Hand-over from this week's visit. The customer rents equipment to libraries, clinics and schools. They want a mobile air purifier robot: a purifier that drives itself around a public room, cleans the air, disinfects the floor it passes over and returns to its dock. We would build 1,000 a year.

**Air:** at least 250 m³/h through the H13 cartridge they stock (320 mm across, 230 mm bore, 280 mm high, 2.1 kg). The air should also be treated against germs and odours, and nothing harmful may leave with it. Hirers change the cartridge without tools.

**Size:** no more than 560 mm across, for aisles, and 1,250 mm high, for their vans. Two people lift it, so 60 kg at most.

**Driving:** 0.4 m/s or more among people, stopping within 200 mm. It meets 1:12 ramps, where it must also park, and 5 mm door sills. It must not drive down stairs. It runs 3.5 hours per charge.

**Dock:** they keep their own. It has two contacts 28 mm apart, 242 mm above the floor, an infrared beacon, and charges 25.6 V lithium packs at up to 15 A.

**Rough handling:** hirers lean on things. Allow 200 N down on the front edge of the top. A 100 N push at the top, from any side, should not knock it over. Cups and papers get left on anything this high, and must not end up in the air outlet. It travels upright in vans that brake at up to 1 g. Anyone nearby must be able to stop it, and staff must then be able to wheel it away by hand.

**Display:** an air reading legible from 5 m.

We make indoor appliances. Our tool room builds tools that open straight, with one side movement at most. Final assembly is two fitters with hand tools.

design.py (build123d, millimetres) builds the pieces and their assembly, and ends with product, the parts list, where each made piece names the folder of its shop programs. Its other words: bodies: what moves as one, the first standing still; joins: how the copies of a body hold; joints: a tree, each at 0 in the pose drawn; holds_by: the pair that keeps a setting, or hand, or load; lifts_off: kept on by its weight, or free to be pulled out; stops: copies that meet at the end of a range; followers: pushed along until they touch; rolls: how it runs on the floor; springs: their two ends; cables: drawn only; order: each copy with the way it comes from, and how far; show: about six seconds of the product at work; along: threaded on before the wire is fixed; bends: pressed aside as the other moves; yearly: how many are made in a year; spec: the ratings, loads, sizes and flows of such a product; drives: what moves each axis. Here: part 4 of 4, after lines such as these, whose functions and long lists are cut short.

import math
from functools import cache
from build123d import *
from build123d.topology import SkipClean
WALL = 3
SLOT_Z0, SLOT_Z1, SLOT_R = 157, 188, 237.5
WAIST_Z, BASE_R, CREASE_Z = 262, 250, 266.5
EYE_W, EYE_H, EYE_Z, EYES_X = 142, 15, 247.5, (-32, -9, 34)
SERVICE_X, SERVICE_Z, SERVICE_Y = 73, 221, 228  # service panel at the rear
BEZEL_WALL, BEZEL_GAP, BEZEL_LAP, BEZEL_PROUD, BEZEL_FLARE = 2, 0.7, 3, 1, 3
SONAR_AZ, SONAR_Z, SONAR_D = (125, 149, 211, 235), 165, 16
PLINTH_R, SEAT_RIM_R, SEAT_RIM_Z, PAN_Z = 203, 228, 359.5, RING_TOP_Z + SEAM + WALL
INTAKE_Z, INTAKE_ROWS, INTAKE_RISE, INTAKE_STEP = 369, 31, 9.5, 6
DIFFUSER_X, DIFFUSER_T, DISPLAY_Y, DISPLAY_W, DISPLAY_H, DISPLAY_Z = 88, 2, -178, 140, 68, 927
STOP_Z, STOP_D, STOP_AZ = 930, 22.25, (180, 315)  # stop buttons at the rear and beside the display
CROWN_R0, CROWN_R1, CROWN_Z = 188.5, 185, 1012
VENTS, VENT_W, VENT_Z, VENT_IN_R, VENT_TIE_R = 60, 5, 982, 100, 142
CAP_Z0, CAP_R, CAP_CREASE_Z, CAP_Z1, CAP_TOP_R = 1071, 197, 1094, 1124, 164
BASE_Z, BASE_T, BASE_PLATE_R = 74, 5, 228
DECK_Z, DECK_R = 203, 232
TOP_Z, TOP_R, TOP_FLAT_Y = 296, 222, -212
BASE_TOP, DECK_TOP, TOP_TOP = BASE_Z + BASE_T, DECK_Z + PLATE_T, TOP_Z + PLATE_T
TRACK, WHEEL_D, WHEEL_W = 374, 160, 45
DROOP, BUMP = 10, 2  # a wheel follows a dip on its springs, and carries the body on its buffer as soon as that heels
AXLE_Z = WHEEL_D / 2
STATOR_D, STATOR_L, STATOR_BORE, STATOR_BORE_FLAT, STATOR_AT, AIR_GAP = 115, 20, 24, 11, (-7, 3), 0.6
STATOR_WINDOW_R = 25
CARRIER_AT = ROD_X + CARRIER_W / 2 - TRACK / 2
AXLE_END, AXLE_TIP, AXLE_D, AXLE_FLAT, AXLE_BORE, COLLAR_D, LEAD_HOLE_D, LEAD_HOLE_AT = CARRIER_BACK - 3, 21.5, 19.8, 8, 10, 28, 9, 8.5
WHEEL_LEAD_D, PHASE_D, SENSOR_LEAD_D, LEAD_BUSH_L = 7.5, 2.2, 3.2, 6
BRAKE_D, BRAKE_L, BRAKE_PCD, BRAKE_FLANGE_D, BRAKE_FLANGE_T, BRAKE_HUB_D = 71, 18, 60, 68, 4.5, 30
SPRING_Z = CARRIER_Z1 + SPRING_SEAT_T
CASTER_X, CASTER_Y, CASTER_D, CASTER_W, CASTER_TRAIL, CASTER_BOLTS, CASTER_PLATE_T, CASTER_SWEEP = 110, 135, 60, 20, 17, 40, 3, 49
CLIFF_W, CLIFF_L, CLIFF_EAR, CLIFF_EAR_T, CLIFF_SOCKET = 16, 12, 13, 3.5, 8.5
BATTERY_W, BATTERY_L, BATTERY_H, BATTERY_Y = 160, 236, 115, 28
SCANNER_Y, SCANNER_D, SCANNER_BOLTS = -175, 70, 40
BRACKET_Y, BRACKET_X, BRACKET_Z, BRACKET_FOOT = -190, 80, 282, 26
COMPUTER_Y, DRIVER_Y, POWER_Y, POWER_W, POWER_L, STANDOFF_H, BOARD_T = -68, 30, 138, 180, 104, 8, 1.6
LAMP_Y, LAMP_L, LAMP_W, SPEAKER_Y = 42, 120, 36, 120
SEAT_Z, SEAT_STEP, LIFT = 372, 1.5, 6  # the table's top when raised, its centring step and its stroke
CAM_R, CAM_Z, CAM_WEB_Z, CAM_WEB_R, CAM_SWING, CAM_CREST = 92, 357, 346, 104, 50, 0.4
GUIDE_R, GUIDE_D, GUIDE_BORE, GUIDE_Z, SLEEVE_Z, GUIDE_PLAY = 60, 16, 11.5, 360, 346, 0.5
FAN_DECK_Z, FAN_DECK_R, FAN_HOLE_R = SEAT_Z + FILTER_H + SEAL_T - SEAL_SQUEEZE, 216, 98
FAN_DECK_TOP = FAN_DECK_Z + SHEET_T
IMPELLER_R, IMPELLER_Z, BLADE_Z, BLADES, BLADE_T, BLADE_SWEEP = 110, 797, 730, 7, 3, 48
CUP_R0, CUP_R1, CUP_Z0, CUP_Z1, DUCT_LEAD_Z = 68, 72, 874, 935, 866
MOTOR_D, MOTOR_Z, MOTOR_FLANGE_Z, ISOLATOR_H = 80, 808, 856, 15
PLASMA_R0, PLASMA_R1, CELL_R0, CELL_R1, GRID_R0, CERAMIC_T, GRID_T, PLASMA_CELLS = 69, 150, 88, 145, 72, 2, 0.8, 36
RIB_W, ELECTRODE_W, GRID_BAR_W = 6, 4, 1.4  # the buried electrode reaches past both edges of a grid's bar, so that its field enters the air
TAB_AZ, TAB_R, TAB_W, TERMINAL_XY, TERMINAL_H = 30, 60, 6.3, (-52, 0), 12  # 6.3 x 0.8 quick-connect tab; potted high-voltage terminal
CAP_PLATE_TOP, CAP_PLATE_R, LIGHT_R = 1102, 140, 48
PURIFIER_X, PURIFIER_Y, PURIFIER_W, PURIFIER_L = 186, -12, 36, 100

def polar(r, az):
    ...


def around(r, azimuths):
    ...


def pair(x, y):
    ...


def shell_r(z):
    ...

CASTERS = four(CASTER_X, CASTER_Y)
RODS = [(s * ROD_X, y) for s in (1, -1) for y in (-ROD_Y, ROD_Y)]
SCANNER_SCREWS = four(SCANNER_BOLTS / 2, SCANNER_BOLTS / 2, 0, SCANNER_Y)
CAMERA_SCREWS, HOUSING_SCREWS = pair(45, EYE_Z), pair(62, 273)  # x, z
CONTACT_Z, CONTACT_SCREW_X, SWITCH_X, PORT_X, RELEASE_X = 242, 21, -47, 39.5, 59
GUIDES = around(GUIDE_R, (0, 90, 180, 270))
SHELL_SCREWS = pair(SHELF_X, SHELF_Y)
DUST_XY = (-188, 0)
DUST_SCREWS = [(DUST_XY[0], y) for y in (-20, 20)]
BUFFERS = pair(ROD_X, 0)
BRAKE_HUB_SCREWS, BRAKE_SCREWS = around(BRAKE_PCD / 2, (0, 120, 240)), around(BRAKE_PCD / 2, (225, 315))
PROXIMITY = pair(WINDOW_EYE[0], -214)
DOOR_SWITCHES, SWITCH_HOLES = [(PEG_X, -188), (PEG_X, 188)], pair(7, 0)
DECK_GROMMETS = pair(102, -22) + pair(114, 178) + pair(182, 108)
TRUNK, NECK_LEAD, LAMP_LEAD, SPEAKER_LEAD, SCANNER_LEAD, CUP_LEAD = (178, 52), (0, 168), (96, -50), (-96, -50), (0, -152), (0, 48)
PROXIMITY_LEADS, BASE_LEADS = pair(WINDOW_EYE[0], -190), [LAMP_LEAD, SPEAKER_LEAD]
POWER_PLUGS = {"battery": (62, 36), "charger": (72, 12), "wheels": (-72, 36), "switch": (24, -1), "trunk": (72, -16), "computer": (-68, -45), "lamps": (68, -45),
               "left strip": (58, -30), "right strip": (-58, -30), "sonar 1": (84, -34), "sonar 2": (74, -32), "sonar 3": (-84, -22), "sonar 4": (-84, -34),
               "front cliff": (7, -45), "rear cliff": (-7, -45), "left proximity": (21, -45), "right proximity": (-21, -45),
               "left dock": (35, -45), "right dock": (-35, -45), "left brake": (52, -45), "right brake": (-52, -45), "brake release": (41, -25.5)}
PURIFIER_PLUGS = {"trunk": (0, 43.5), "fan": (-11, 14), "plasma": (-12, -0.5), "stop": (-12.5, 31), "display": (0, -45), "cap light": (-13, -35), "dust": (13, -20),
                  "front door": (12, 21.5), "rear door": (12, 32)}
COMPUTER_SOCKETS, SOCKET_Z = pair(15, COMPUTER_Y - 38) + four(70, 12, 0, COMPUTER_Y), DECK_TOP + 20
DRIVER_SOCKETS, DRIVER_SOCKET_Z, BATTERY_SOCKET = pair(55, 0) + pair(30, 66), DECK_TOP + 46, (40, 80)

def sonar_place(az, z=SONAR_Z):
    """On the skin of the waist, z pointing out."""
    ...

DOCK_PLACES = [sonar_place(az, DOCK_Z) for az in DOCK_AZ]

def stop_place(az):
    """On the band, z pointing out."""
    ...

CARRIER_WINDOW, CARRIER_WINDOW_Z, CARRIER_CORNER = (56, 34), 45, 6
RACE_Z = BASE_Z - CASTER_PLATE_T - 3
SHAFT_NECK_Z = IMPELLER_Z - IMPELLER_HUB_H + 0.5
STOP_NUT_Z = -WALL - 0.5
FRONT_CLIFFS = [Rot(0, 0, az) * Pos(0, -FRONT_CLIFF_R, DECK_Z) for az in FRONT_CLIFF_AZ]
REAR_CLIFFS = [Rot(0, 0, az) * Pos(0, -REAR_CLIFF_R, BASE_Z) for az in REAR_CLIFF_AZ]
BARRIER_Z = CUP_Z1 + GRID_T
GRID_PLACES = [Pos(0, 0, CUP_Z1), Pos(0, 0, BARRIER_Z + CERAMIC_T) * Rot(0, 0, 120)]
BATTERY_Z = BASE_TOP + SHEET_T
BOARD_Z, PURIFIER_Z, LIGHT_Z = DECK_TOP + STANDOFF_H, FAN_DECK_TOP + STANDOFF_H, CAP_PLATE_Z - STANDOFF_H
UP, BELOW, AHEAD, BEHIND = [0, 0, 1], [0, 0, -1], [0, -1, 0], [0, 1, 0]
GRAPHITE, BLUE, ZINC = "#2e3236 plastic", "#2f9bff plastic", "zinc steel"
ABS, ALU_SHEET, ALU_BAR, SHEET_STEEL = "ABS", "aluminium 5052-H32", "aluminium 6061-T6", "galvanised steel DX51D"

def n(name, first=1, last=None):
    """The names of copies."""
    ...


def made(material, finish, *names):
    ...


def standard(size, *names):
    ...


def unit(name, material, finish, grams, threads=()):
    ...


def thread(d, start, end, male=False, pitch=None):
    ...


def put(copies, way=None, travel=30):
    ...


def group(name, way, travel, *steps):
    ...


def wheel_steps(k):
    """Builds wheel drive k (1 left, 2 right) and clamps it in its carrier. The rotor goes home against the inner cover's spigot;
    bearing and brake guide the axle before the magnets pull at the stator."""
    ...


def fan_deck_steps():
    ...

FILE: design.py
def head_steps():
    return group("head", UP, 320,
                 put(n("Neck")), put(n("Cap plate"), UP), put(n("Neck screw", 1, 4) + n("Head grommet", 2), UP),
                 put(n("Standoff", 6, 8), BELOW), put(n("Light board"), BELOW), put(n("Board screw", 8, 10), BELOW), put(n("Cap"), UP, 40),
                 group("tray", BELOW, 130, put(n("Cap tray")), put(n("Light cone"), UP, 80), put(n("Cone screw", 1, 3), UP)), put(n("Cap screw", 1, 4), BELOW, 50),
                 put(n("Crown"), BELOW, 50), put(n("Display band"), BELOW),
                 group("head ring", BELOW, 100, put(n("Head ring")), put(n("Head post", 1, 4), BELOW), put(n("Head post screw", 1, 4) + n("Head grommet", 1), UP)),
                 put(n("Crown screw", 1, 4) + n("Neck screw", 5, 8), BELOW),
                 *[{"put": n(name), "path": [[0, 16, 0], [0, 0, -320]]} for name in ("Display lens", "Display mask", "Display board")], put(n("Display screw", 1, 4), BEHIND),
                 *[put(n(name, k), list(stop_place(az).z_axis.direction * s), 40) for k, az in enumerate(STOP_AZ, 1) for name, s in (("Emergency stop button", 1), ("Stop button nut", -1))],
                 put(n("Ozone filter"), BELOW, 340), put(n("Ozone filter screw", 1, 3), BELOW, 320), put(n("Duct seal"), BELOW, 320))


def wheel_joins(k):
    """The flat on the axle carries the stator's torque; its glue is retaining compound."""
    joins = [[f"Wheel stator-{k}", f"Axle-{k}", "glue"], [f"Encoder reader-{k}", f"Wheel stator-{k}", "glue"], [f"Encoder ring-{k}", f"Inner hub cover-{k}", "glue"],
             [f"Wheel rotor-{k}", f"Rim-{k}", "glue"], [f"Tyre-{k}", f"Rim-{k}", "glue"], [f"Lead bush-{k}", f"Axle-{k}", "glue"],
             [f"Strain relief-{k}", f"Axle-{k}", "press"],
             [f"Bearing outer ring-{2 * k - 1}", f"Inner hub cover-{k}", "press"], [f"Bearing outer ring-{2 * k}", f"Hub cover-{k}", "press"]]
    return joins + [[bush, f"Carrier-{k}", "press"] for bush in n("Guide bush", 4 * k - 3, 4 * k)]


HANDS = {1: "left", 2: "right"}
CASTER_NAMES = dict(enumerate(("front left", "front right", "rear left", "rear right"), 1))
CASTER_UNIT = "swivel plate caster, 60 mm polyurethane wheel, 40 kg"
WHEEL_MOTOR = "frameless outer-rotor BLDC motor 24 V 200 W, 4.7 N m rated, with Hall sensors"
ENCODER = "magnetic ring encoder, 4096 counts"
BRAKE = "spring-applied brake 24 V, 4 N m, 10 W to open and 6 W to hold open, with flanged hub"
FAN_MOTOR = "BLDC fan motor 24 V 70 W, 0.33 N m at 2000 rpm, with driver and Hall encoder"
STOP_UNIT = "emergency stop button 22 mm, latching, two break contacts 24 V 3 A"


# ---------------------------------------------------------------- cables
def way(d, corners, body="frame"):
    """Points and directions along straight runs, with each corner rounded to a little over three diameters."""
    points = [Vector(p) for p in corners]
    runs = [(b - a).normalized() for a, b in zip(points, points[1:])]
    marks = [(points[0], runs[0])]
    for corner, before, after in zip(points[1:], runs, runs[1:]):
        back = 3.3 * d * math.tan(math.radians(before.get_angle(after)) / 2)
        marks += [(corner - before * back, before), (corner + after * back, after)]
    return [[body, [round(v, 2) for v in p], [round(v, 3) for v in run]] for p, run in marks + [(points[-1], runs[-1])]]


def cable(d, *corners, finish="black rubber", body="frame"):
    return {"d": d, "finish": finish, "through": way(d, corners, body)}


def level(z, *spots):
    return [(x, y, z) for x, y in spots]


def rise(spot, *heights):
    return [(*spot, z) for z in heights]


def power(plug, z):
    """Down from that height into a plug of the power board."""
    x, y = POWER_PLUGS[plug]
    return rise((x, POWER_Y + y), z, BOARD_Z + BOARD_T)


def purifier(plug, z):
    x, y = PURIFIER_PLUGS[plug]
    return rise((PURIFIER_X + x, PURIFIER_Y + y), z, PURIFIER_Z + BOARD_T)

def computer(socket, lane):
    """From a lane before or beside the computer into one of its sockets."""
    x, y = COMPUTER_SOCKETS[socket]
    return level(SOCKET_Z, (x, lane), (x, y - 6)) if socket < 2 else level(SOCKET_Z, (lane, y), (x + math.copysign(6, x), y))


def grommet_at(k, dx, dy):
    x, y = DECK_GROMMETS[k]
    return x + math.copysign(1, x) * dx, y + dy


def wheel_cables(k):
    """Three phases of 1.5 mm2 and the sensor lead enter the axle by its cross hole; their sheath leaves its end and swings out in a loop for the suspension.
    The brake's lead goes through the carrier's window."""
    s, body = 3 - 2 * k, f"{HANDS[k]} carrier"
    along = lambda z: s * (TRACK / 2 + z)
    joint, loop, window, winding = along(STATOR_AT[0]), s * 85, AXLE_Z - STATOR_WINDOW_R, AXLE_Z - STATOR_D / 2 + 20
    lead = way(WHEEL_LEAD_D, [(joint, 0, AXLE_Z), *rise((loop, 0), AXLE_Z, AXLE_Z + 26)], body) + [[body, [loop, 6, AXLE_Z + 62], UP]]
    lead += way(WHEEL_LEAD_D, [*rise(grommet_at(k - 1, -1, 2), DECK_Z - 4, 280), *rise(DRIVER_SOCKETS[k - 1], 280, DRIVER_SOCKET_Z)])
    up, across_z = grommet_at(k - 1, 6, 3), AXLE_Z + CARRIER_WINDOW_Z + 3
    brake = way(3, [*rise((along(CARRIER_AT + BRAKE_L / 2), 0), AXLE_Z + BRAKE_D / 2, across_z), *rise((up[0], 8), across_z, across_z + 12)], body)
    brake += way(3, [*rise(up, DECK_Z - 4, 264), *power(f"{HANDS[k]} brake", 264)])
    phases = [cable(PHASE_D, *rise((along(LEAD_HOLE_AT + dz), y), winding, AXLE_Z + high), (joint, y, AXLE_Z + high), body=body) for dz, y, high in ((-1.8, 0.9, -0.7), (0, 2.6, 0.9), (2.2, 0.9, 2.4))]
    sensors = cable(SENSOR_LEAD_D, (joint, -1.9, window), *rise((along(LEAD_HOLE_AT + 0.5), -1.9), window, AXLE_Z + 0.5), (joint, -1.9, AXLE_Z + 0.5), body=body)
    return [{"d": WHEEL_LEAD_D, "finish": "orange rubber", "through": lead}, {"d": 3, "finish": "black rubber", "through": brake}, *phases, sensors]


def sonar_cable(k, grommet_k, z):
    az, up = SONAR_AZ[k - 1], grommet_at(grommet_k, -4.5, 3)
    return cable(2.5, tuple((sonar_place(az) * Pos(0, 0, -17)).position), (*polar(212, az), SONAR_Z + 1), *rise(up, DECK_Z - 12, z), *power(f"sonar {k}", z))


def cliff(k, *spots):
    """Points level with the sockets of cliff sensor k, measured from it; the front ones count first."""
    return [tuple(((FRONT_CLIFFS + REAR_CLIFFS)[k - 1] * Pos(x, y, -CLIFF_SOCKET)).position) for x, y in spots]


def cliff_link(k, *spots):
    """From one sensor of a chain to the next."""
    side = CLIFF_W / 2
    start = cliff(k, (side, 2), (side + 6, 2))
    return cable(2.5, *start, *level(start[0][2], *spots), *cliff(k + 1, (-side - 6, 2), (-side, 2)))


def cliff_leads():
    """From the last sensor of each chain to the power board."""
    out, hole = [(0, CLIFF_L / 2), (0, CLIFF_L)], (SPEAKER_LEAD[0] + 1, SPEAKER_LEAD[1] - 4)
    left, right = (grommet_at(k, -3, -6) for k in (0, 1))
    return [cable(2.5, *cliff(4, out[0]), *level(DECK_Z - CLIFF_SOCKET, (90, -90), (90, -50), left), *level(246, left, (92, 84)), *power("front cliff", 246)),
            cable(2.5, *cliff(7, *out), *level(BASE_Z - CLIFF_SOCKET, (-136, 88), (-78, 76), (-78, hole[1]), hole), (*hole, 100),
                  *rise(right, 170, 246), (-92, 84, 246), *power("rear cliff", 246))]


def grid_lead(place):
    """From the plasma driver's grounded return to a grid's tab."""
    x, y, z = (place * Pos(*polar(14, TAB_AZ), GRID_T / 2)).position
    return cable(2.5, *rise((x, y), HIGH_VOLTAGE_Z, z), tuple((place * Pos(*polar(TAB_R, TAB_AZ), GRID_T / 2)).position), finish="green rubber")


HIGH_VOLTAGE_Z, LIGHT_LEAD_Z, BOX_Z = CUP_Z0 + WALL + 28, LIGHT_Z - 4.5, BATTERY_Z + BATTERY_SOCKET[1]
FAN_SOCKET_Z, DOOR_LEAD_Z = MOTOR_FLANGE_Z - 12, FAN_DECK_TOP + 8
# Rails, all from the 25.6 V 30 Ah battery and its protection; the frame is bonded to ground at the power board:
#   BAT    25.6 V 30 A   main fuse on the power board; charged at up to 15 A from the rear contacts through an ideal diode, a relay and a 20 A fuse;
#                        the dock's own voltage closes that relay, so a flat or switched-off robot charges too
#   AUX    25.6 V 5 A    behind the main switch: converters, stop buttons, stop relays' coils, brakes
#   DRIVE  25.6 V 30 A   behind two relays in series, precharged through 22 ohms and a third; the controller tries them for a weld at each start: wheel driver
#   SAFE   25.6 V 5 A    from DRIVE, through the trunk and both door switches: fan and plasma driver; 2 A from DRIVE for the UV lamps
#   12 V 3 A for computer, scanner, camera, speaker and light strips, 26 W in all; the controller switches it off under 24 V, with a tenth of the charge left
#   5 V 2 A for the base's sensors; 5 V 1 A on the purifier board
# Loads and inputs:
#   wheel motors, 15 A peak, and their encoders: wheel driver, one lead each through the axle, whose round plug is crimped on after threading
#   wheel brakes, 0.42 A each to open, then pulsed down to 0.25 A: fed through both stop channels and a MOSFET of the power board; they close whenever that current fails
#   brake release switch: feeds the brakes from ahead of the main switch and drops DRIVE, so that a stopped robot can be wheeled away
#   wheel driver (CAN), scanner and camera (USB), speaker, service port: computer
#   two chains of cliff sensors, proximity and ultrasonic sensors, dock receivers: inputs of the power board; lamps and strips: its MOSFETs
#   fan, 3 A, with its own driver and encoder, and plasma driver: purifier board, leads through the duct's wall
#   cap light: MOSFET of the purifier board; display and dust sensor: its controller
#   stop buttons, in series on two channels: any contact alone cuts wheels, fan, plasma and lamps, precharge included, and closes the brakes; the controller reads both channels
# The controller holds the robot to 0.5 m/s, 0.14 m/s in reverse, and ramps of 1 m/s2: with 50 ms of delay it stops in 150 mm, or 17 in reverse.
# Downhill, which the computer's IMU tells, it allows 0.4 m/s. Stuck at a sill, it backs off 150 mm and takes it rolling.
# The brakes stop it at 2 m/s2; its rear casters would lift at 2.1.
# Ties and plug housings are not drawn
CABLES = [
    cable(7.5, (BATTERY_SOCKET[0], BATTERY_Y + BATTERY_L / 2 + 6, BOX_Z), (BATTERY_SOCKET[0], 181, BOX_Z), *rise(grommet_at(2, 3, -2), BOX_Z, 275),
          *power("battery", 275), finish="red rubber"),
    cable(7.5, *power("wheels", 282)[::-1], *rise(DRIVER_SOCKETS[3], 282, DRIVER_SOCKET_Z), finish="red rubber"),
    cable(5, *level(CONTACT_Z, (0, SERVICE_Y + BEZEL_WALL), (0, 205)), (20, 175, 262), *power("charger", 262), finish="red rubber"),
    cable(4, *level(CONTACT_Z, (SWITCH_X, SERVICE_Y - 17), (SWITCH_X, 195)), (-12, 183, 250), *power("switch", 250), finish="red rubber"),
    cable(4.5, *level(CONTACT_Z, (RELEASE_X, SERVICE_Y - 17), (RELEASE_X, 198)), (50, 180, 252), *power("brake release", 252)),
    *wheel_cables(1), *wheel_cables(2),
    cable(4, *power("computer", 238)[::-1], (-122, 70, 238), *computer(5, -122)),
    cable(5, *level(CONTACT_Z, (PORT_X, SERVICE_Y - 26), (PORT_X, 186)), (44, 160, 280), (122, 40, 280), (122, -20, SOCKET_Z), *computer(2, 122), finish="grey rubber"),
    cable(3.5, *rise(DRIVER_SOCKETS[2], DRIVER_SOCKET_Z, 286), (92, COMPUTER_SOCKETS[4][1], 286), *computer(4, 92)),
    cable(4, *level(EYE_Z, (0, BRACKET_Y), (0, -165)), *computer(1, -132)),
    cable(3, *rise(SCANNER_LEAD, DECK_TOP + 3, SOCKET_Z), *computer(0, -128)),
    cable(3, *level(52, (0, SPEAKER_Y - 22), (0, 76), (-78, 72), (-78, -24), SPEAKER_LEAD), (*SPEAKER_LEAD, 100), *rise(grommet_at(1, 3, -5), 170, 250),
          (-112, -50, 250), *computer(3, -112)),
    cable(4, *level(55, (30, LAMP_Y - LAMP_W / 2), (30, LAMP_W / 2 - LAMP_Y))),
    cable(4, *level(55, (LAMP_L / 2, LAMP_LEAD[1]), LAMP_LEAD), (*LAMP_LEAD, 100), *rise(grommet_at(0, 3, -5), 170, 256), *power("lamps", 256)),
    cliff_link(1, (-80, -180)), cliff_link(2), cliff_link(3, (80, -180)), cliff_link(5, (120, 175), (56, 187)), cliff_link(6, (-56, 187), (-120, 175)), *cliff_leads(),
    *[cable(2.5, *[tuple((place * Pos(0, 0, -depth)).position) for depth in (12, 26)], *level(252, (s * 96, 160), (s * 96, 84)), *power(f"{hand} dock", 252))
      for s, hand, place in zip((1, -1), HANDS.values(), DOCK_PLACES)],
    sonar_cable(1, 4, 240), sonar_cable(2, 2, 244), sonar_cable(3, 3, 238), sonar_cable(4, 5, 238),
    *[cable(2.5, *level(SLOT_Z1 + WALL + 5, (x, y + 5), hole), *level(220, hole, (s * 128, -110), (s * 128, 60)), (s * 90, 82, 234), *power(f"{hand} proximity", 234))
      for s, hand, (x, y), hole in zip((1, -1), HANDS.values(), PROXIMITY, PROXIMITY_LEADS)],
    *[cable(2.5, *rise(polar(TOP_R + 1.4, s * 132), TOP_TOP - 9, 272), *power(f"{hand} strip", 272)) for s, hand in zip((1, -1), HANDS.values())],
    cable(6, *power("trunk", 260)[::-1], (TRUNK[0], 118, 260), *rise(TRUNK, 260, FAN_DECK_Z + 20), *rise((178, 71), FAN_DECK_Z + 50, 750), *purifier("trunk", 750), finish="grey rubber"),
    cable(5, *purifier("fan", 700)[::-1], *rise((180, 3), 760, DUCT_LEAD_Z), (110, 3, DUCT_LEAD_Z), *level(FAN_SOCKET_Z, (75, 0), (MOTOR_D / 2 + 5, 0))),
    cable(3.5, *purifier("plasma", 700)[::-1], *rise((178, -3), 760, DUCT_LEAD_Z), (88, -3, DUCT_LEAD_Z), *level(DUCT_LEAD_Z - 3, (62, 62), CUP_LEAD),
          *level(HIGH_VOLTAGE_Z - 12, CUP_LEAD, (0, 18))),
    cable(3.5, *level(HIGH_VOLTAGE_Z - 10, (-30, 0), TERMINAL_XY), (*TERMINAL_XY, BARRIER_Z - TERMINAL_H), finish="white rubber"), *map(grid_lead, GRID_PLACES),
    cable(3.5, *purifier("display", 850)[::-1], (*polar(192, 58), 905), *level(DISPLAY_Z, polar(194, 40), (82, DISPLAY_Y - 2.5), (DISPLAY_W / 2 - 1, DISPLAY_Y - 2.5))),
    cable(3, *purifier("cap light", 780)[::-1], (*polar(192, 88), 830), (*polar(188, 118), 900), *level(950, polar(191, 148), polar(186, 167), NECK_LEAD),
          *level(CAP_PLATE_TOP + 8, NECK_LEAD, (0, 72)), *level(LIGHT_LEAD_Z, (0, 72), (0, LIGHT_R - 1))),
    cable(4, *purifier("stop", 800)[::-1], (*polar(196, 122), 880), (*polar(194, 150), 920), *level(STOP_Z - 2, (35, 183), (10, 183))),
    cable(4, *level(STOP_Z - 2, (-10, 183), (-35, 183), *around(194, (210, 240, 270, 292))), *[tuple((stop_place(STOP_AZ[1]) * Pos(x, 0, -23)).position) for x in (35, 10)]),
    cable(2.5, *rise(DUST_XY, FAN_DECK_Z, 705), *level(705, *around(194, range(-60, 31, 30)), polar(204, 62)), *purifier("dust", 705)),
    *[cable(4, *level(DOOR_LEAD_Z, (x + 12, y), (x + 30, y)), *level(696, *around(205, [90 + s * az for az in (52, 32, 14)])), *purifier(f"{name} door", 696))
      for s, name, (x, y) in zip((-1, 1), ("front", "rear"), DOOR_SWITCHES)],
]
product = {
    "name": "Mobile air purifier robot",
    "yearly": 1000,
    "pieces": {
        **made(ABS, GRAPHITE, "Skirt", "Hatch", "Battery door", "Service bezel", "Slot floor", "Waist", "Camera housing", "Shoulder", "Shoulder ring", "Filter seat", "Crown", "Cap tray", "Inlet ring"),
        **made(ABS, "black plastic", "Filter table", "Display mask"),
        **made("acetal (POM)", "white plastic", "Lift cam"),
        **made("acetal (POM)", "black plastic", "Anti-tip skid"),
        **made(ABS, "#4a5258 plastic", "Cap"),
        **made(ABS, "#f1f1ec plastic", "Shell"),
        **made("PC-ABS V0", "black plastic", "Fan duct"),
        **made("PC", "#1d1f22 plastic", "Display band"),
        **made("PC", "white plastic", "Display lens"),
        **made("PC", BLUE, "Light arc", "Light cone"),
        **made("PC", "#c9ced2 plastic", "Left sensor window", "Right sensor window"),
        **made("PP-GF30", "grey plastic", "Impeller", "Impeller shroud"),
        **made("rubber NR", "black rubber", "Tyre"),
        **made("foam", "black rubber", "Filter seal", "Duct seal", "Battery pad"),
        **made("mild steel S235", ZINC, "Base plate", "Axle clamp"),
        **made(SHEET_STEEL, ZINC, "Battery tray", "Battery strap", "Battery retainer", "Camera bracket", "Service panel", "Fan deck", "Fuse lid"),
        **made("stainless steel 304", "stainless steel", "Plasma grid"),
        **made(ALU_SHEET, "aluminium", "Scanner deck", "Top deck", "Head ring", "Cap plate"),
        **made(ALU_BAR, "aluminium", "Lower post", "Upper post", "Tower post", "Head post", "Rim", "Hub cover", "Inner hub cover", "Carrier"),
        **made("aluminium 6063-T6", "#2e3236 paint", "Neck"),
        **made("steel C45", "steel", "Axle"),
        **made("hardened shaft steel", "steel", "Guide rod"),
        **made("spring steel", "steel", "Spring"),
        **made("FR4", "green", "Power board", "Purifier board", "Display board", "Light board"),
        **standard("ISO7380 M3x6", "Board screw"),
        **standard("ISO7380 M3x8", "Camera screw", "Dust sensor screw", "Switch screw", "Cliff sensor screw"),
        **standard("ISO7380 M3x10", "Hub screw, thread lock", "Brake hub screw, thread lock", "Scanner screw", "Contact screw"),
        **standard("ISO7380 M4x8", "Underside screw", "Unit screw", "Bracket screw", "Skirt screw", "Door screw", "Seat screw", "Isolator screw, lock patch",
                   "Retainer screw", "Ozone filter screw"),
        **standard("ISO7380 M4x12", "Shell screw"),
        **standard("ISO7380 M5x8", "Caster screw, thread lock"),
        **standard("ISO7380 M5x10", "Strap screw"),
        **standard("ISO7380 M5x16", "Head post screw", "Neck screw"),
        **standard("ISO10642 M5x20", "Skid screw"),
        **standard("ISO4762 M4x25", "Slot screw"),
        **standard("ISO4762 M4x35", "Brake screw, thread lock"),
        **standard("ISO4762 M6x16", "Base screw, thread lock", "Deck screw, thread lock", "Bump stop screw", "Upper post screw", "Top deck screw", "Tower screw"),
        **standard("ISO4762 M6x20", "Clamp screw, thread lock"),
        **standard("TAPPING 2.9x9.5", "Plasma screw", "Display screw", "Cone screw", "Lid screw"),
        **standard("TAPPING 2.9x13", "Grid screw"),
        **standard("TAPPING 4.2x13", "Waist screw", "Housing screw", "Duct screw"),
        **standard("TAPPING 4.2x22", "Shoulder screw", "Crown screw", "Cap screw"),
        **standard("BEARING 6804", "Bearing inner ring", "Bearing outer ring"),
        **standard("ISO7089 M6", "Impeller washer", "Rod washer"),
        **standard("ISO7089 M12", "Spring seat"),
        **standard("ISO7040 M6", "Impeller nut"),
        **standard("CLINCH M4", "Clinch nut", "Tray nut", "Deck nut"),
        **standard("STANDOFF M3x10", "Clinch standoff"),
        **standard("MAGNET 12x6", "Shell magnet"),
        "Caster plate": unit(CASTER_UNIT, "steel", ZINC, 100),
        "Caster fork": unit(CASTER_UNIT, "steel", ZINC, 110),
        "Caster wheel": unit(CASTER_UNIT, "polyurethane", "grey rubber", 70),
        "Wheel stator": unit(WHEEL_MOTOR, "steel", "copper", 1200),
        "Wheel rotor": unit(WHEEL_MOTOR, "steel", "steel", 580),
        "Encoder reader": unit(ENCODER, "FR4", "green plastic", 12),
        "Encoder ring": unit(ENCODER, "ferrite", "black plastic", 12),
        "Brake": unit(BRAKE, "steel", "black paint", 380, [thread(4, (x, y, CARRIER_AT), (x, y, CARRIER_AT + 11)) for x, y in BRAKE_SCREWS]),
        "Brake hub": unit(BRAKE, "steel", "steel", 130, [thread(3, (x, y, WHEEL_W / 2), (x, y, WHEEL_W / 2 + BRAKE_FLANGE_T)) for x, y in BRAKE_HUB_SCREWS]),
        "Guide bush": unit("linear ball bushing KH1228-PP, 12 x 19 x 28", "steel", "steel", 19),
        "Rebound ring": unit("rubber ring 11.6 x 24 x 4", "rubber NR", "black rubber", 1),
        "Bump stop": unit("polyurethane buffer 25 x 48, 90 Shore A, with M6 insert", "polyurethane", "black rubber", 32, [thread(6, (0, 0, 0), (0, 0, -14))]),
        "Isolator": unit("rubber mount 15 x 15 with two M4 inserts", "rubber NR", "black rubber", 7, [thread(4, (0, 0, 0), (0, 0, 6.5)), thread(4, (0, 0, ISOLATOR_H), (0, 0, ISOLATOR_H - 6.5))]),
        "Grommet": unit("rubber grommet 25 x 20 for 4 mm plate", "rubber EPDM", "black rubber", 2),
        "Small grommet": unit("rubber grommet 18 x 13 for 4 mm plate", "rubber EPDM", "black rubber", 1.2),
        "Base grommet": unit("rubber grommet 18 x 13 for 5 mm plate", "rubber EPDM", "black rubber", 1.3),
        "Head grommet": unit("rubber grommet 13 x 9 for 8 mm plate", "rubber EPDM", "black rubber", 1),
        "Strain relief": unit("rubber cable sleeve for a 10 mm hole and a 7.5 mm lead", "rubber EPDM", "black rubber", 0.6),
        "Lead bush": unit("flanged nylon cable bush 9 x 8 x 6", "PA6", "white plastic", 0.1),
        "Fan deck grommet": unit("rubber grommet 25 x 20 for 2 mm sheet", "rubber EPDM", "black rubber", 2),
        "Standoff": unit("hexagon spacer M3 x 8, male and female", "brass", "brass", 1.7, [thread(3, (0, 0, 0), (0, 0, -4), True), thread(3, (0, 0, STANDOFF_H), (0, 0, STANDOFF_H - 6))]),
        "Shell spacer": unit("round spacer 8 x 4.3 x 6", "steel", ZINC, 1.7),
        "Battery": unit("LiFePO4 battery 25.6 V 30 Ah with BMS protection and thermistor", "ABS", "#27408b plastic", 7300),
        "Computer": unit("fanless navigation computer 12 V 15 W with IMU and wireless", "aluminium", "black paint", 600),
        "Wheel driver": unit("dual BLDC servo driver 24 V, 2 x 15 A, CAN", "aluminium", "#3a3f45 paint", 430),
        "Laser scanner": unit("time-of-flight laser scanner 20 m, 5 V 2 W", "PC", "black plastic", 190, [thread(3, (x, y - SCANNER_Y, 0), (x, y - SCANNER_Y, -8)) for x, y in SCANNER_SCREWS]),
        "Depth camera": unit("depth camera, USB 5 V 2 W", "aluminium", "#101214 plastic", 130, [thread(3, (x, 0, 0), (x, -8, 0)) for x, z in CAMERA_SCREWS]),
        "Cliff sensor": unit("infrared time-of-flight cliff sensor 5 V, with a second socket for chaining", "ABS", "black plastic", 8),
        "Front cliff sensor": unit("infrared time-of-flight cliff sensor 5 V, short case, with a second socket for chaining", "ABS", "black plastic", 4),
        "Dock receiver": unit("infrared beacon receiver 10 mm, 5 V, snap-in", "ABS", GRAPHITE, 2),
        "Proximity sensor": unit("infrared proximity sensor 5 V, adhesive back", "ABS", "black plastic", 3),
        "Ultrasonic sensor": unit("ultrasonic sensor 16 mm, 5 V, snap-in", "ABS", GRAPHITE, 8),
        "Dust sensor": unit("laser dust and gas sensor 5 V", "ABS", "#3d6db5 plastic", 40, [thread(3, (0, y, 0), (0, y, -8)) for x, y in DUST_SCREWS]),
        "Door switch": unit("plunger interlock switch 30 V 10 A, 4 mm travel, 2 N", "PA6", "black plastic", 9, [thread(3, (x, y, 0), (x, y, 8)) for x, y in SWITCH_HOLES]),
        "UV lamp": unit("UV-C LED module 24 V 8 W with quartz pane and heat sink", "aluminium", "aluminium", 230),
        "Light strip": unit("blue LED strip 12 V 2 W, adhesive back", "silicone", "white plastic", 9),
        "Speaker": unit("speaker 8 ohm 3 W", "ABS", "black plastic", 50),
        "Main switch": unit("snap-in rocker switch 24 V 10 A", "PA6", "black plastic", 6),
        "Brake release switch": unit("snap-in rocker switch 24 V 3 A, two changeover poles", "PA6", "#e0b000 plastic", 7),
        "Service port": unit("snap-in RJ45 socket", "ABS", "grey plastic", 7),
        "Charging contacts": unit("charging contact block 30 V 15 A", "PA6", "copper", 45, [thread(3, (x, 0, 0), (x, 0, 10)) for x, y in pair(CONTACT_SCREW_X, 0)]),
        "Emergency stop button": unit(STOP_UNIT, "PA6", "#d0201a plastic", 35, [thread(22, (0, 0, 0), (0, 0, -14), True, 1)]),
        "Stop button nut": unit("panel nut M22 x 1", "PA6", "black plastic", 2, [thread(22, (0, 0, STOP_NUT_Z), (0, 0, STOP_NUT_Z - 5), False, 1)]),
        "Filter cartridge": unit("HEPA H13 filter cartridge with carbon and mesh, 320 x 230 x 280", "glass fibre", "#e4e4de plastic", 2100),
        "Fan motor": unit(FAN_MOTOR, "aluminium", "aluminium", 900),
        "Fan rotor": unit(FAN_MOTOR, "steel", "steel", 40, [thread(6, (0, 0, SHAFT_NECK_Z), (0, 0, SHAFT_NECK_Z - 12), True)]),
        "Ozone filter": unit("ozone filter, manganese dioxide on aluminium honeycomb, 281 x 20, framed", "aluminium", "#34302c paint", 380),
        "Plasma driver": unit("potted plasma driver 24 V 10 W, 4 kV peak, with enable input and grounded return", "epoxy", "black plastic", 110),
        "Plasma barrier": unit(f"alumina lattice 300 x 138 x 2 with buried electrode, {ELECTRODE_W} wide in each rib", "alumina", "white plastic", 205),
    },
    "bodies": {
        "frame": [],
        **{f"{hand} carrier": [f"{name}-{k}" for name in ("Carrier", "Axle", "Axle clamp", "Wheel stator", "Encoder reader", "Lead bush", "Strain relief", "Brake")]
           + n("Brake screw, thread lock", 2 * k - 1, 2 * k) + n("Spring seat", 2 * k - 1, 2 * k)
           + n("Guide bush", 4 * k - 3, 4 * k) + n("Clamp screw, thread lock", 4 * k - 3, 4 * k) + n("Bearing inner ring", 2 * k - 1, 2 * k) for k, hand in HANDS.items()},
        **{f"{hand} wheel": [f"{name}-{k}" for name in ("Rim", "Tyre", "Wheel rotor", "Encoder ring", "Hub cover", "Inner hub cover", "Brake hub")]
           + n("Brake hub screw, thread lock", 3 * k - 2, 3 * k) + n("Bearing outer ring", 2 * k - 1, 2 * k) + n("Hub screw, thread lock", 12 * k - 11, 12 * k) for k, hand in HANDS.items()},
        **{f"{name} fork": n("Caster fork", k) for k, name in CASTER_NAMES.items()},
        **{f"{name} caster": n("Caster wheel", k) for k, name in CASTER_NAMES.items()},
        "fan": ["Fan rotor-1", "Impeller-1", "Impeller shroud-1", "Impeller washer-1", "Impeller nut-1"],
        "cam": n("Lift cam"),
        "table": n("Filter table") + n("Filter cartridge"),
    },
    "joins": [
        *wheel_joins(1), *wheel_joins(2),
        ["Impeller shroud-1", "Impeller-1", "weld"],
        *[[copy, "Waist-1", "glue"] for copy in n("Left sensor window") + n("Right sensor window") + n("Proximity sensor", 1, 2)],
        *[[copy, "Waist-1", "snap"] for copy in n("Ultrasonic sensor", 1, 4) + n("Dock receiver", 1, 2)],
        *[[copy, "Service panel-1", "snap"] for copy in ("Main switch-1", "Brake release switch-1", "Service port-1")],
        *[[copy, "Top deck-1", "glue"] for copy in n("Light strip", 1, 2)],
        *[[copy, "Fan deck-1", "press"] for copy in n("Clinch standoff", 1, 2) + n("Deck nut", 1, 2)],
        *[[copy, "Battery tray-1", "press"] for copy in n("Tray nut", 1, 2)],
        *[[copy, "Battery retainer-1", "press"] for copy in n("Clinch nut", 1, 2)],
        ["Filter seal-1", "Fan deck-1", "glue"],
        ["Filter cartridge-1", "Filter table-1", "rests"],
        ["Duct seal-1", "Head ring-1", "glue"],
        *[[copy, "Plasma barrier-1", "glue"] for copy in n("Plasma grid", 1, 2)],
        *[[f"Shell magnet-{k}", f"Shell-{(k + 1) // 2}", "glue"] for k in range(1, 5)],
        *[[copy, "Fan deck-1", "magnet"] for copy in n("Shell magnet", 1, 4)],
        ["Battery pad-1", "Battery strap-1", "glue"],
        ["Display lens-1", "Display band-1", "glue"],
    ],
    "joints": [
        # On level floor a wheel stands just under its buffer; it drops into a dip. Each slide is two rods in four bushes
        *[{"name": f"{HANDS[k]} suspension", "type": "slide", "on": "frame", "moves": f"{HANDS[k]} carrier", "at": [x, y, AXLE_Z], "axis": UP, "range": [-DROOP, BUMP]} for k, (x, y) in enumerate(BUFFERS, 1)],
        *[{"name": f"{HANDS[k]} wheel", "type": "hinge", "on": f"{HANDS[k]} carrier", "moves": f"{HANDS[k]} wheel", "at": [x, y, AXLE_Z], "axis": [1, 0, 0]} for k, (x, y) in enumerate(pair(TRACK / 2, 0), 1)],
        *[{"name": f"{CASTER_NAMES[k]} swivel", "type": "hinge", "on": "frame", "moves": f"{CASTER_NAMES[k]} fork", "at": [x, y, RACE_Z], "axis": UP} for k, (x, y) in enumerate(CASTERS, 1)],
        *[{"name": f"{CASTER_NAMES[k]} caster", "type": "hinge", "on": f"{CASTER_NAMES[k]} fork", "moves": f"{CASTER_NAMES[k]} caster", "at": [x, y + CASTER_TRAIL, CASTER_D / 2], "axis": [1, 0, 0]} for k, (x, y) in enumerate(CASTERS, 1)],
        {"name": "fan", "type": "hinge", "on": "frame", "moves": "fan", "at": [0, 0, IMPELLER_Z], "axis": UP},
        # With the cartridge out, table and cam lift off and lay the fuse lid bare.
        {"name": "filter lever", "type": "hinge", "on": "frame", "moves": "cam", "at": [0, 0, PAN_Z], "axis": UP, "range": [0, CAM_SWING], "holds_by": ["Lift cam-1", "Filter table-1"]},
        {"name": "filter lift", "type": "slide", "on": "frame", "moves": "table", "at": [*GUIDES[0], SLEEVE_Z], "axis": UP, "range": [-LIFT, CAM_CREST], "lifts_off": True},
    ],
    "bends": [["Filter seal-1", "Filter cartridge-1"]],
    "followers": [{"joint": "filter lift", "between": ["Filter table-1", "Lift cam-1"], "toward": -1}],
    "stops": [
        *[{"joint": "filter lever", "at": end, "between": ["Lift cam-1", "Filter seat-1"]} for end in (0, CAM_SWING)],
        *[{"joint": f"{hand} suspension", "at": BUMP, "between": [f"Carrier-{k}", f"Bump stop-{k}"]} for k, hand in HANDS.items()],
        *[{"joint": f"{hand} suspension", "at": -DROOP, "between": [f"Carrier-{k}", f"Rebound ring-{2 * k}"]} for k, hand in HANDS.items()],
    ],
    "springs": [{"copy": f"Spring-{k}", "from": ["frame", [x, y, DECK_Z]], "to": [f"{HANDS[(k + 1) // 2]} carrier", [x, y, SPRING_Z]]} for k, (x, y) in enumerate(RODS, 1)],
    "drives": [
        *[{"joint": f"{hand} wheel", "by": [f"Wheel stator-{k}", f"Wheel rotor-{k}"], "rated": 4.7, "peak": 12, "speed": 1080, "brake": True} for k, hand in HANDS.items()],
        {"joint": "fan", "by": ["Fan motor-1", "Fan rotor-1"], "rated": 0.3, "peak": 0.6, "speed": 12000, "brake": False},
    ],
    "rolls": {"along": AHEAD, "wheels": [[f"{hand} wheel", f"Tyre-{k}"] for k, hand in HANDS.items()] + [[f"{name} caster", f"Caster wheel-{k}"] for k, name in CASTER_NAMES.items()]},
    "cables": CABLES,
    "order": [
        put(n("Base plate")), put(n("Base grommet", 1, 2), UP),
        put(n("Lower post", 1, 4) + n("Guide rod", 1, 4), UP), put(n("Rod washer", 1, 4), BELOW), put(n("Base screw, thread lock", 1, 8), BELOW),
        *[put([f"Caster {name}-{k}" for name in ("plate", "fork", "wheel")], BELOW) for k in CASTER_NAMES], put(n("Caster screw, thread lock", 1, 16), BELOW, 80),
        put(n("UV lamp", 1, 2) + n("Speaker") + n("Cliff sensor", 1, 3), BELOW, 80), put(n("Underside screw", 1, 6) + n("Cliff sensor screw", 9, 14), BELOW, 80),
        put(n("Anti-tip skid", 1, 4), BELOW, 80), put(n("Skid screw", 1, 4), UP),
        put(n("Rebound ring", 1, 4), UP, 130), *wheel_steps(1), *wheel_steps(2), put(n("Spring seat", 1, 4), UP, 60), put(n("Spring", 1, 4), UP, 60),
        *group("battery tray", UP, 130, put(n("Battery tray")), put(n("Tray nut", 1, 2), AHEAD)),
        *group("strap", UP, 130, put(n("Battery strap")), put(n("Battery pad"), BELOW, 130)), put(n("Strap screw", 1, 4), UP, 130),
        *group("middle deck", UP, 90,
               put(n("Scanner deck")), put(n("Grommet", 1, 6) + n("Small grommet", 1, 2), UP),
               put(n("Upper post", 1, 4), UP), put(n("Upper post screw", 1, 4), BELOW),
               put(n("Bump stop", 1, 2) + n("Laser scanner"), BELOW), put(n("Bump stop screw", 1, 2) + n("Scanner screw", 1, 4), UP),
               put(n("Front cliff sensor", 1, 4), BELOW), put(n("Cliff sensor screw", 1, 8), BELOW),
               put(n("Computer") + n("Wheel driver") + n("Standoff", 1, 5), UP), put(n("Unit screw", 1, 8), UP, 60),
               put(n("Power board"), UP), put(n("Board screw", 1, 5), UP),
               group("service panel", UP, 60, put(n("Service panel")), put(n("Service bezel"), BEHIND),
                     put(n("Main switch") + n("Brake release switch") + n("Service port") + n("Charging contacts"), BEHIND, 60), put(n("Contact screw", 1, 2), AHEAD)),
               put(n("Bracket screw", 1, 2), UP, 60),
               group("waist", BELOW, 120, put(n("Waist")), put(n("Left sensor window") + n("Right sensor window"), AHEAD), put(n("Proximity sensor", 1, 2), UP, 80),
                     *[put(n("Ultrasonic sensor", k), list(sonar_place(az).z_axis.direction)) for k, az in enumerate(SONAR_AZ, 1)]),
               *[put(n("Dock receiver", k), list(place.z_axis.direction)) for k, place in enumerate(DOCK_PLACES, 1)],
               put(n("Waist screw", 1, 2), UP), put(n("Slot floor"), BELOW, 60), put(n("Slot screw", 1, 4), BELOW, 60)),
        put(n("Deck screw, thread lock", 1, 8), UP),
        put(n("Skirt"), BELOW, 140), put(n("Hatch"), BELOW, 100), put(n("Skirt screw", 1, 8), BELOW, 60),
        *group("camera", UP, 90, put(n("Camera bracket")), put(n("Depth camera"), AHEAD), put(n("Camera screw", 1, 2), BEHIND), put(n("Camera housing"), AHEAD, 50), put(n("Housing screw", 1, 2), BEHIND)),
        put(n("Bracket screw", 3, 4), UP, 80),
        # The tower is built on a bench and held on the base by four screws. Its three leads are then plugged in through the opening over the fuses.
        *group("tower", UP, 50,
               put(n("Top deck")), put(n("Grommet", 7), UP), put(n("Light strip", 1), [1, 0, 0]), put(n("Light strip", 2), [-1, 0, 0]),
               put(n("Shoulder"), UP, 50), put(n("Light arc", 1, 2), UP), put(n("Shoulder ring", 1), UP), put(n("Shoulder ring", 2), UP), put(n("Shoulder screw", 1, 8), BELOW, 50),
               put(n("Tower post", 1, 4), UP), put(n("Tower screw", 1, 4), BELOW, 50), put(n("Filter seat"), UP, 370), put(n("Seat screw", 1, 8), UP, 90),
               fan_deck_steps(), put(n("Tower screw", 5, 8), UP), head_steps(), put(n("Head post screw", 5, 8), BELOW)),
        put(n("Top deck screw", 1, 4), UP, 90),
        {"put": n("Fuse lid"), "path": [[0, 0, 60], [0, 200, 0]]}, put(n("Lid screw", 1, 2), UP, 60),
        *[{"put": n(name), "path": [[0, 0, 40], [0, 400, 0]]} for name in ("Lift cam", "Filter table")],
        put(n("Battery"), BEHIND, 350),
        *group("retainer", BEHIND, 110, put(n("Battery retainer")), put(n("Clinch nut", 1, 2), AHEAD)),
        put(n("Retainer screw", 1, 2), BEHIND, 110),
        put(n("Battery door"), BEHIND), put(n("Door screw", 1, 2), BEHIND),
        *group("front shell", AHEAD, 240, put(n("Shell", 1)), put(n("Shell magnet", 1, 2), BEHIND)),
        *[{"put": n(name, k), "path": [[0, 0, -60], [-x, 0, 0], [0, 400, 0]]} for k, (x, y) in enumerate(SHELL_SCREWS, 1) for name in ("Shell spacer", "Shell screw")],
        {"put": n("Filter cartridge"), "path": [[0, 0, SEAT_STEP + 0.1], [0, 400, 0]]},  # over the table, which the lever has lowered for this; the way is given from its raised place
        *group("filter door", BEHIND, 240, put(n("Shell", 2)), put(n("Shell magnet", 3, 4), AHEAD)),
    ],
    "show": [
        {"light": True, "seconds": 0.5},
        {"move": {"fan": 1440, "roll": 500}, "seconds": 2.5},
        {"move": {"fan": 2160, "left suspension": BUMP, "right suspension": BUMP}, "seconds": 0.6},
        {"move": {"fan": 2880, "left suspension": 0, "right suspension": 0, **{f"{name} swivel": 180 for name in CASTER_NAMES.values()}}, "seconds": 0.9},
        {"move": {"fan": 4320, "roll": 0}, "seconds": 2.5},
    ],
    "spec": {"size": [2 * BASE_R, 2 * BASE_R, CAP_Z1], "grams": 45000, "volts": 25.6, "watts": 182, "run_hours": 3.5,
             "loads": [{"on": "Cap-1", "newtons": 200, "way": BELOW, "at": [0, -CAP_TOP_R, CAP_Z1]}],
             "flows": [{"of": "air", "in": [0, -shell_r(INTAKE_Z) + 10, INTAKE_Z + 100], "out": [0, -VENT_TIE_R + 20, CROWN_Z - 5]}]},
}
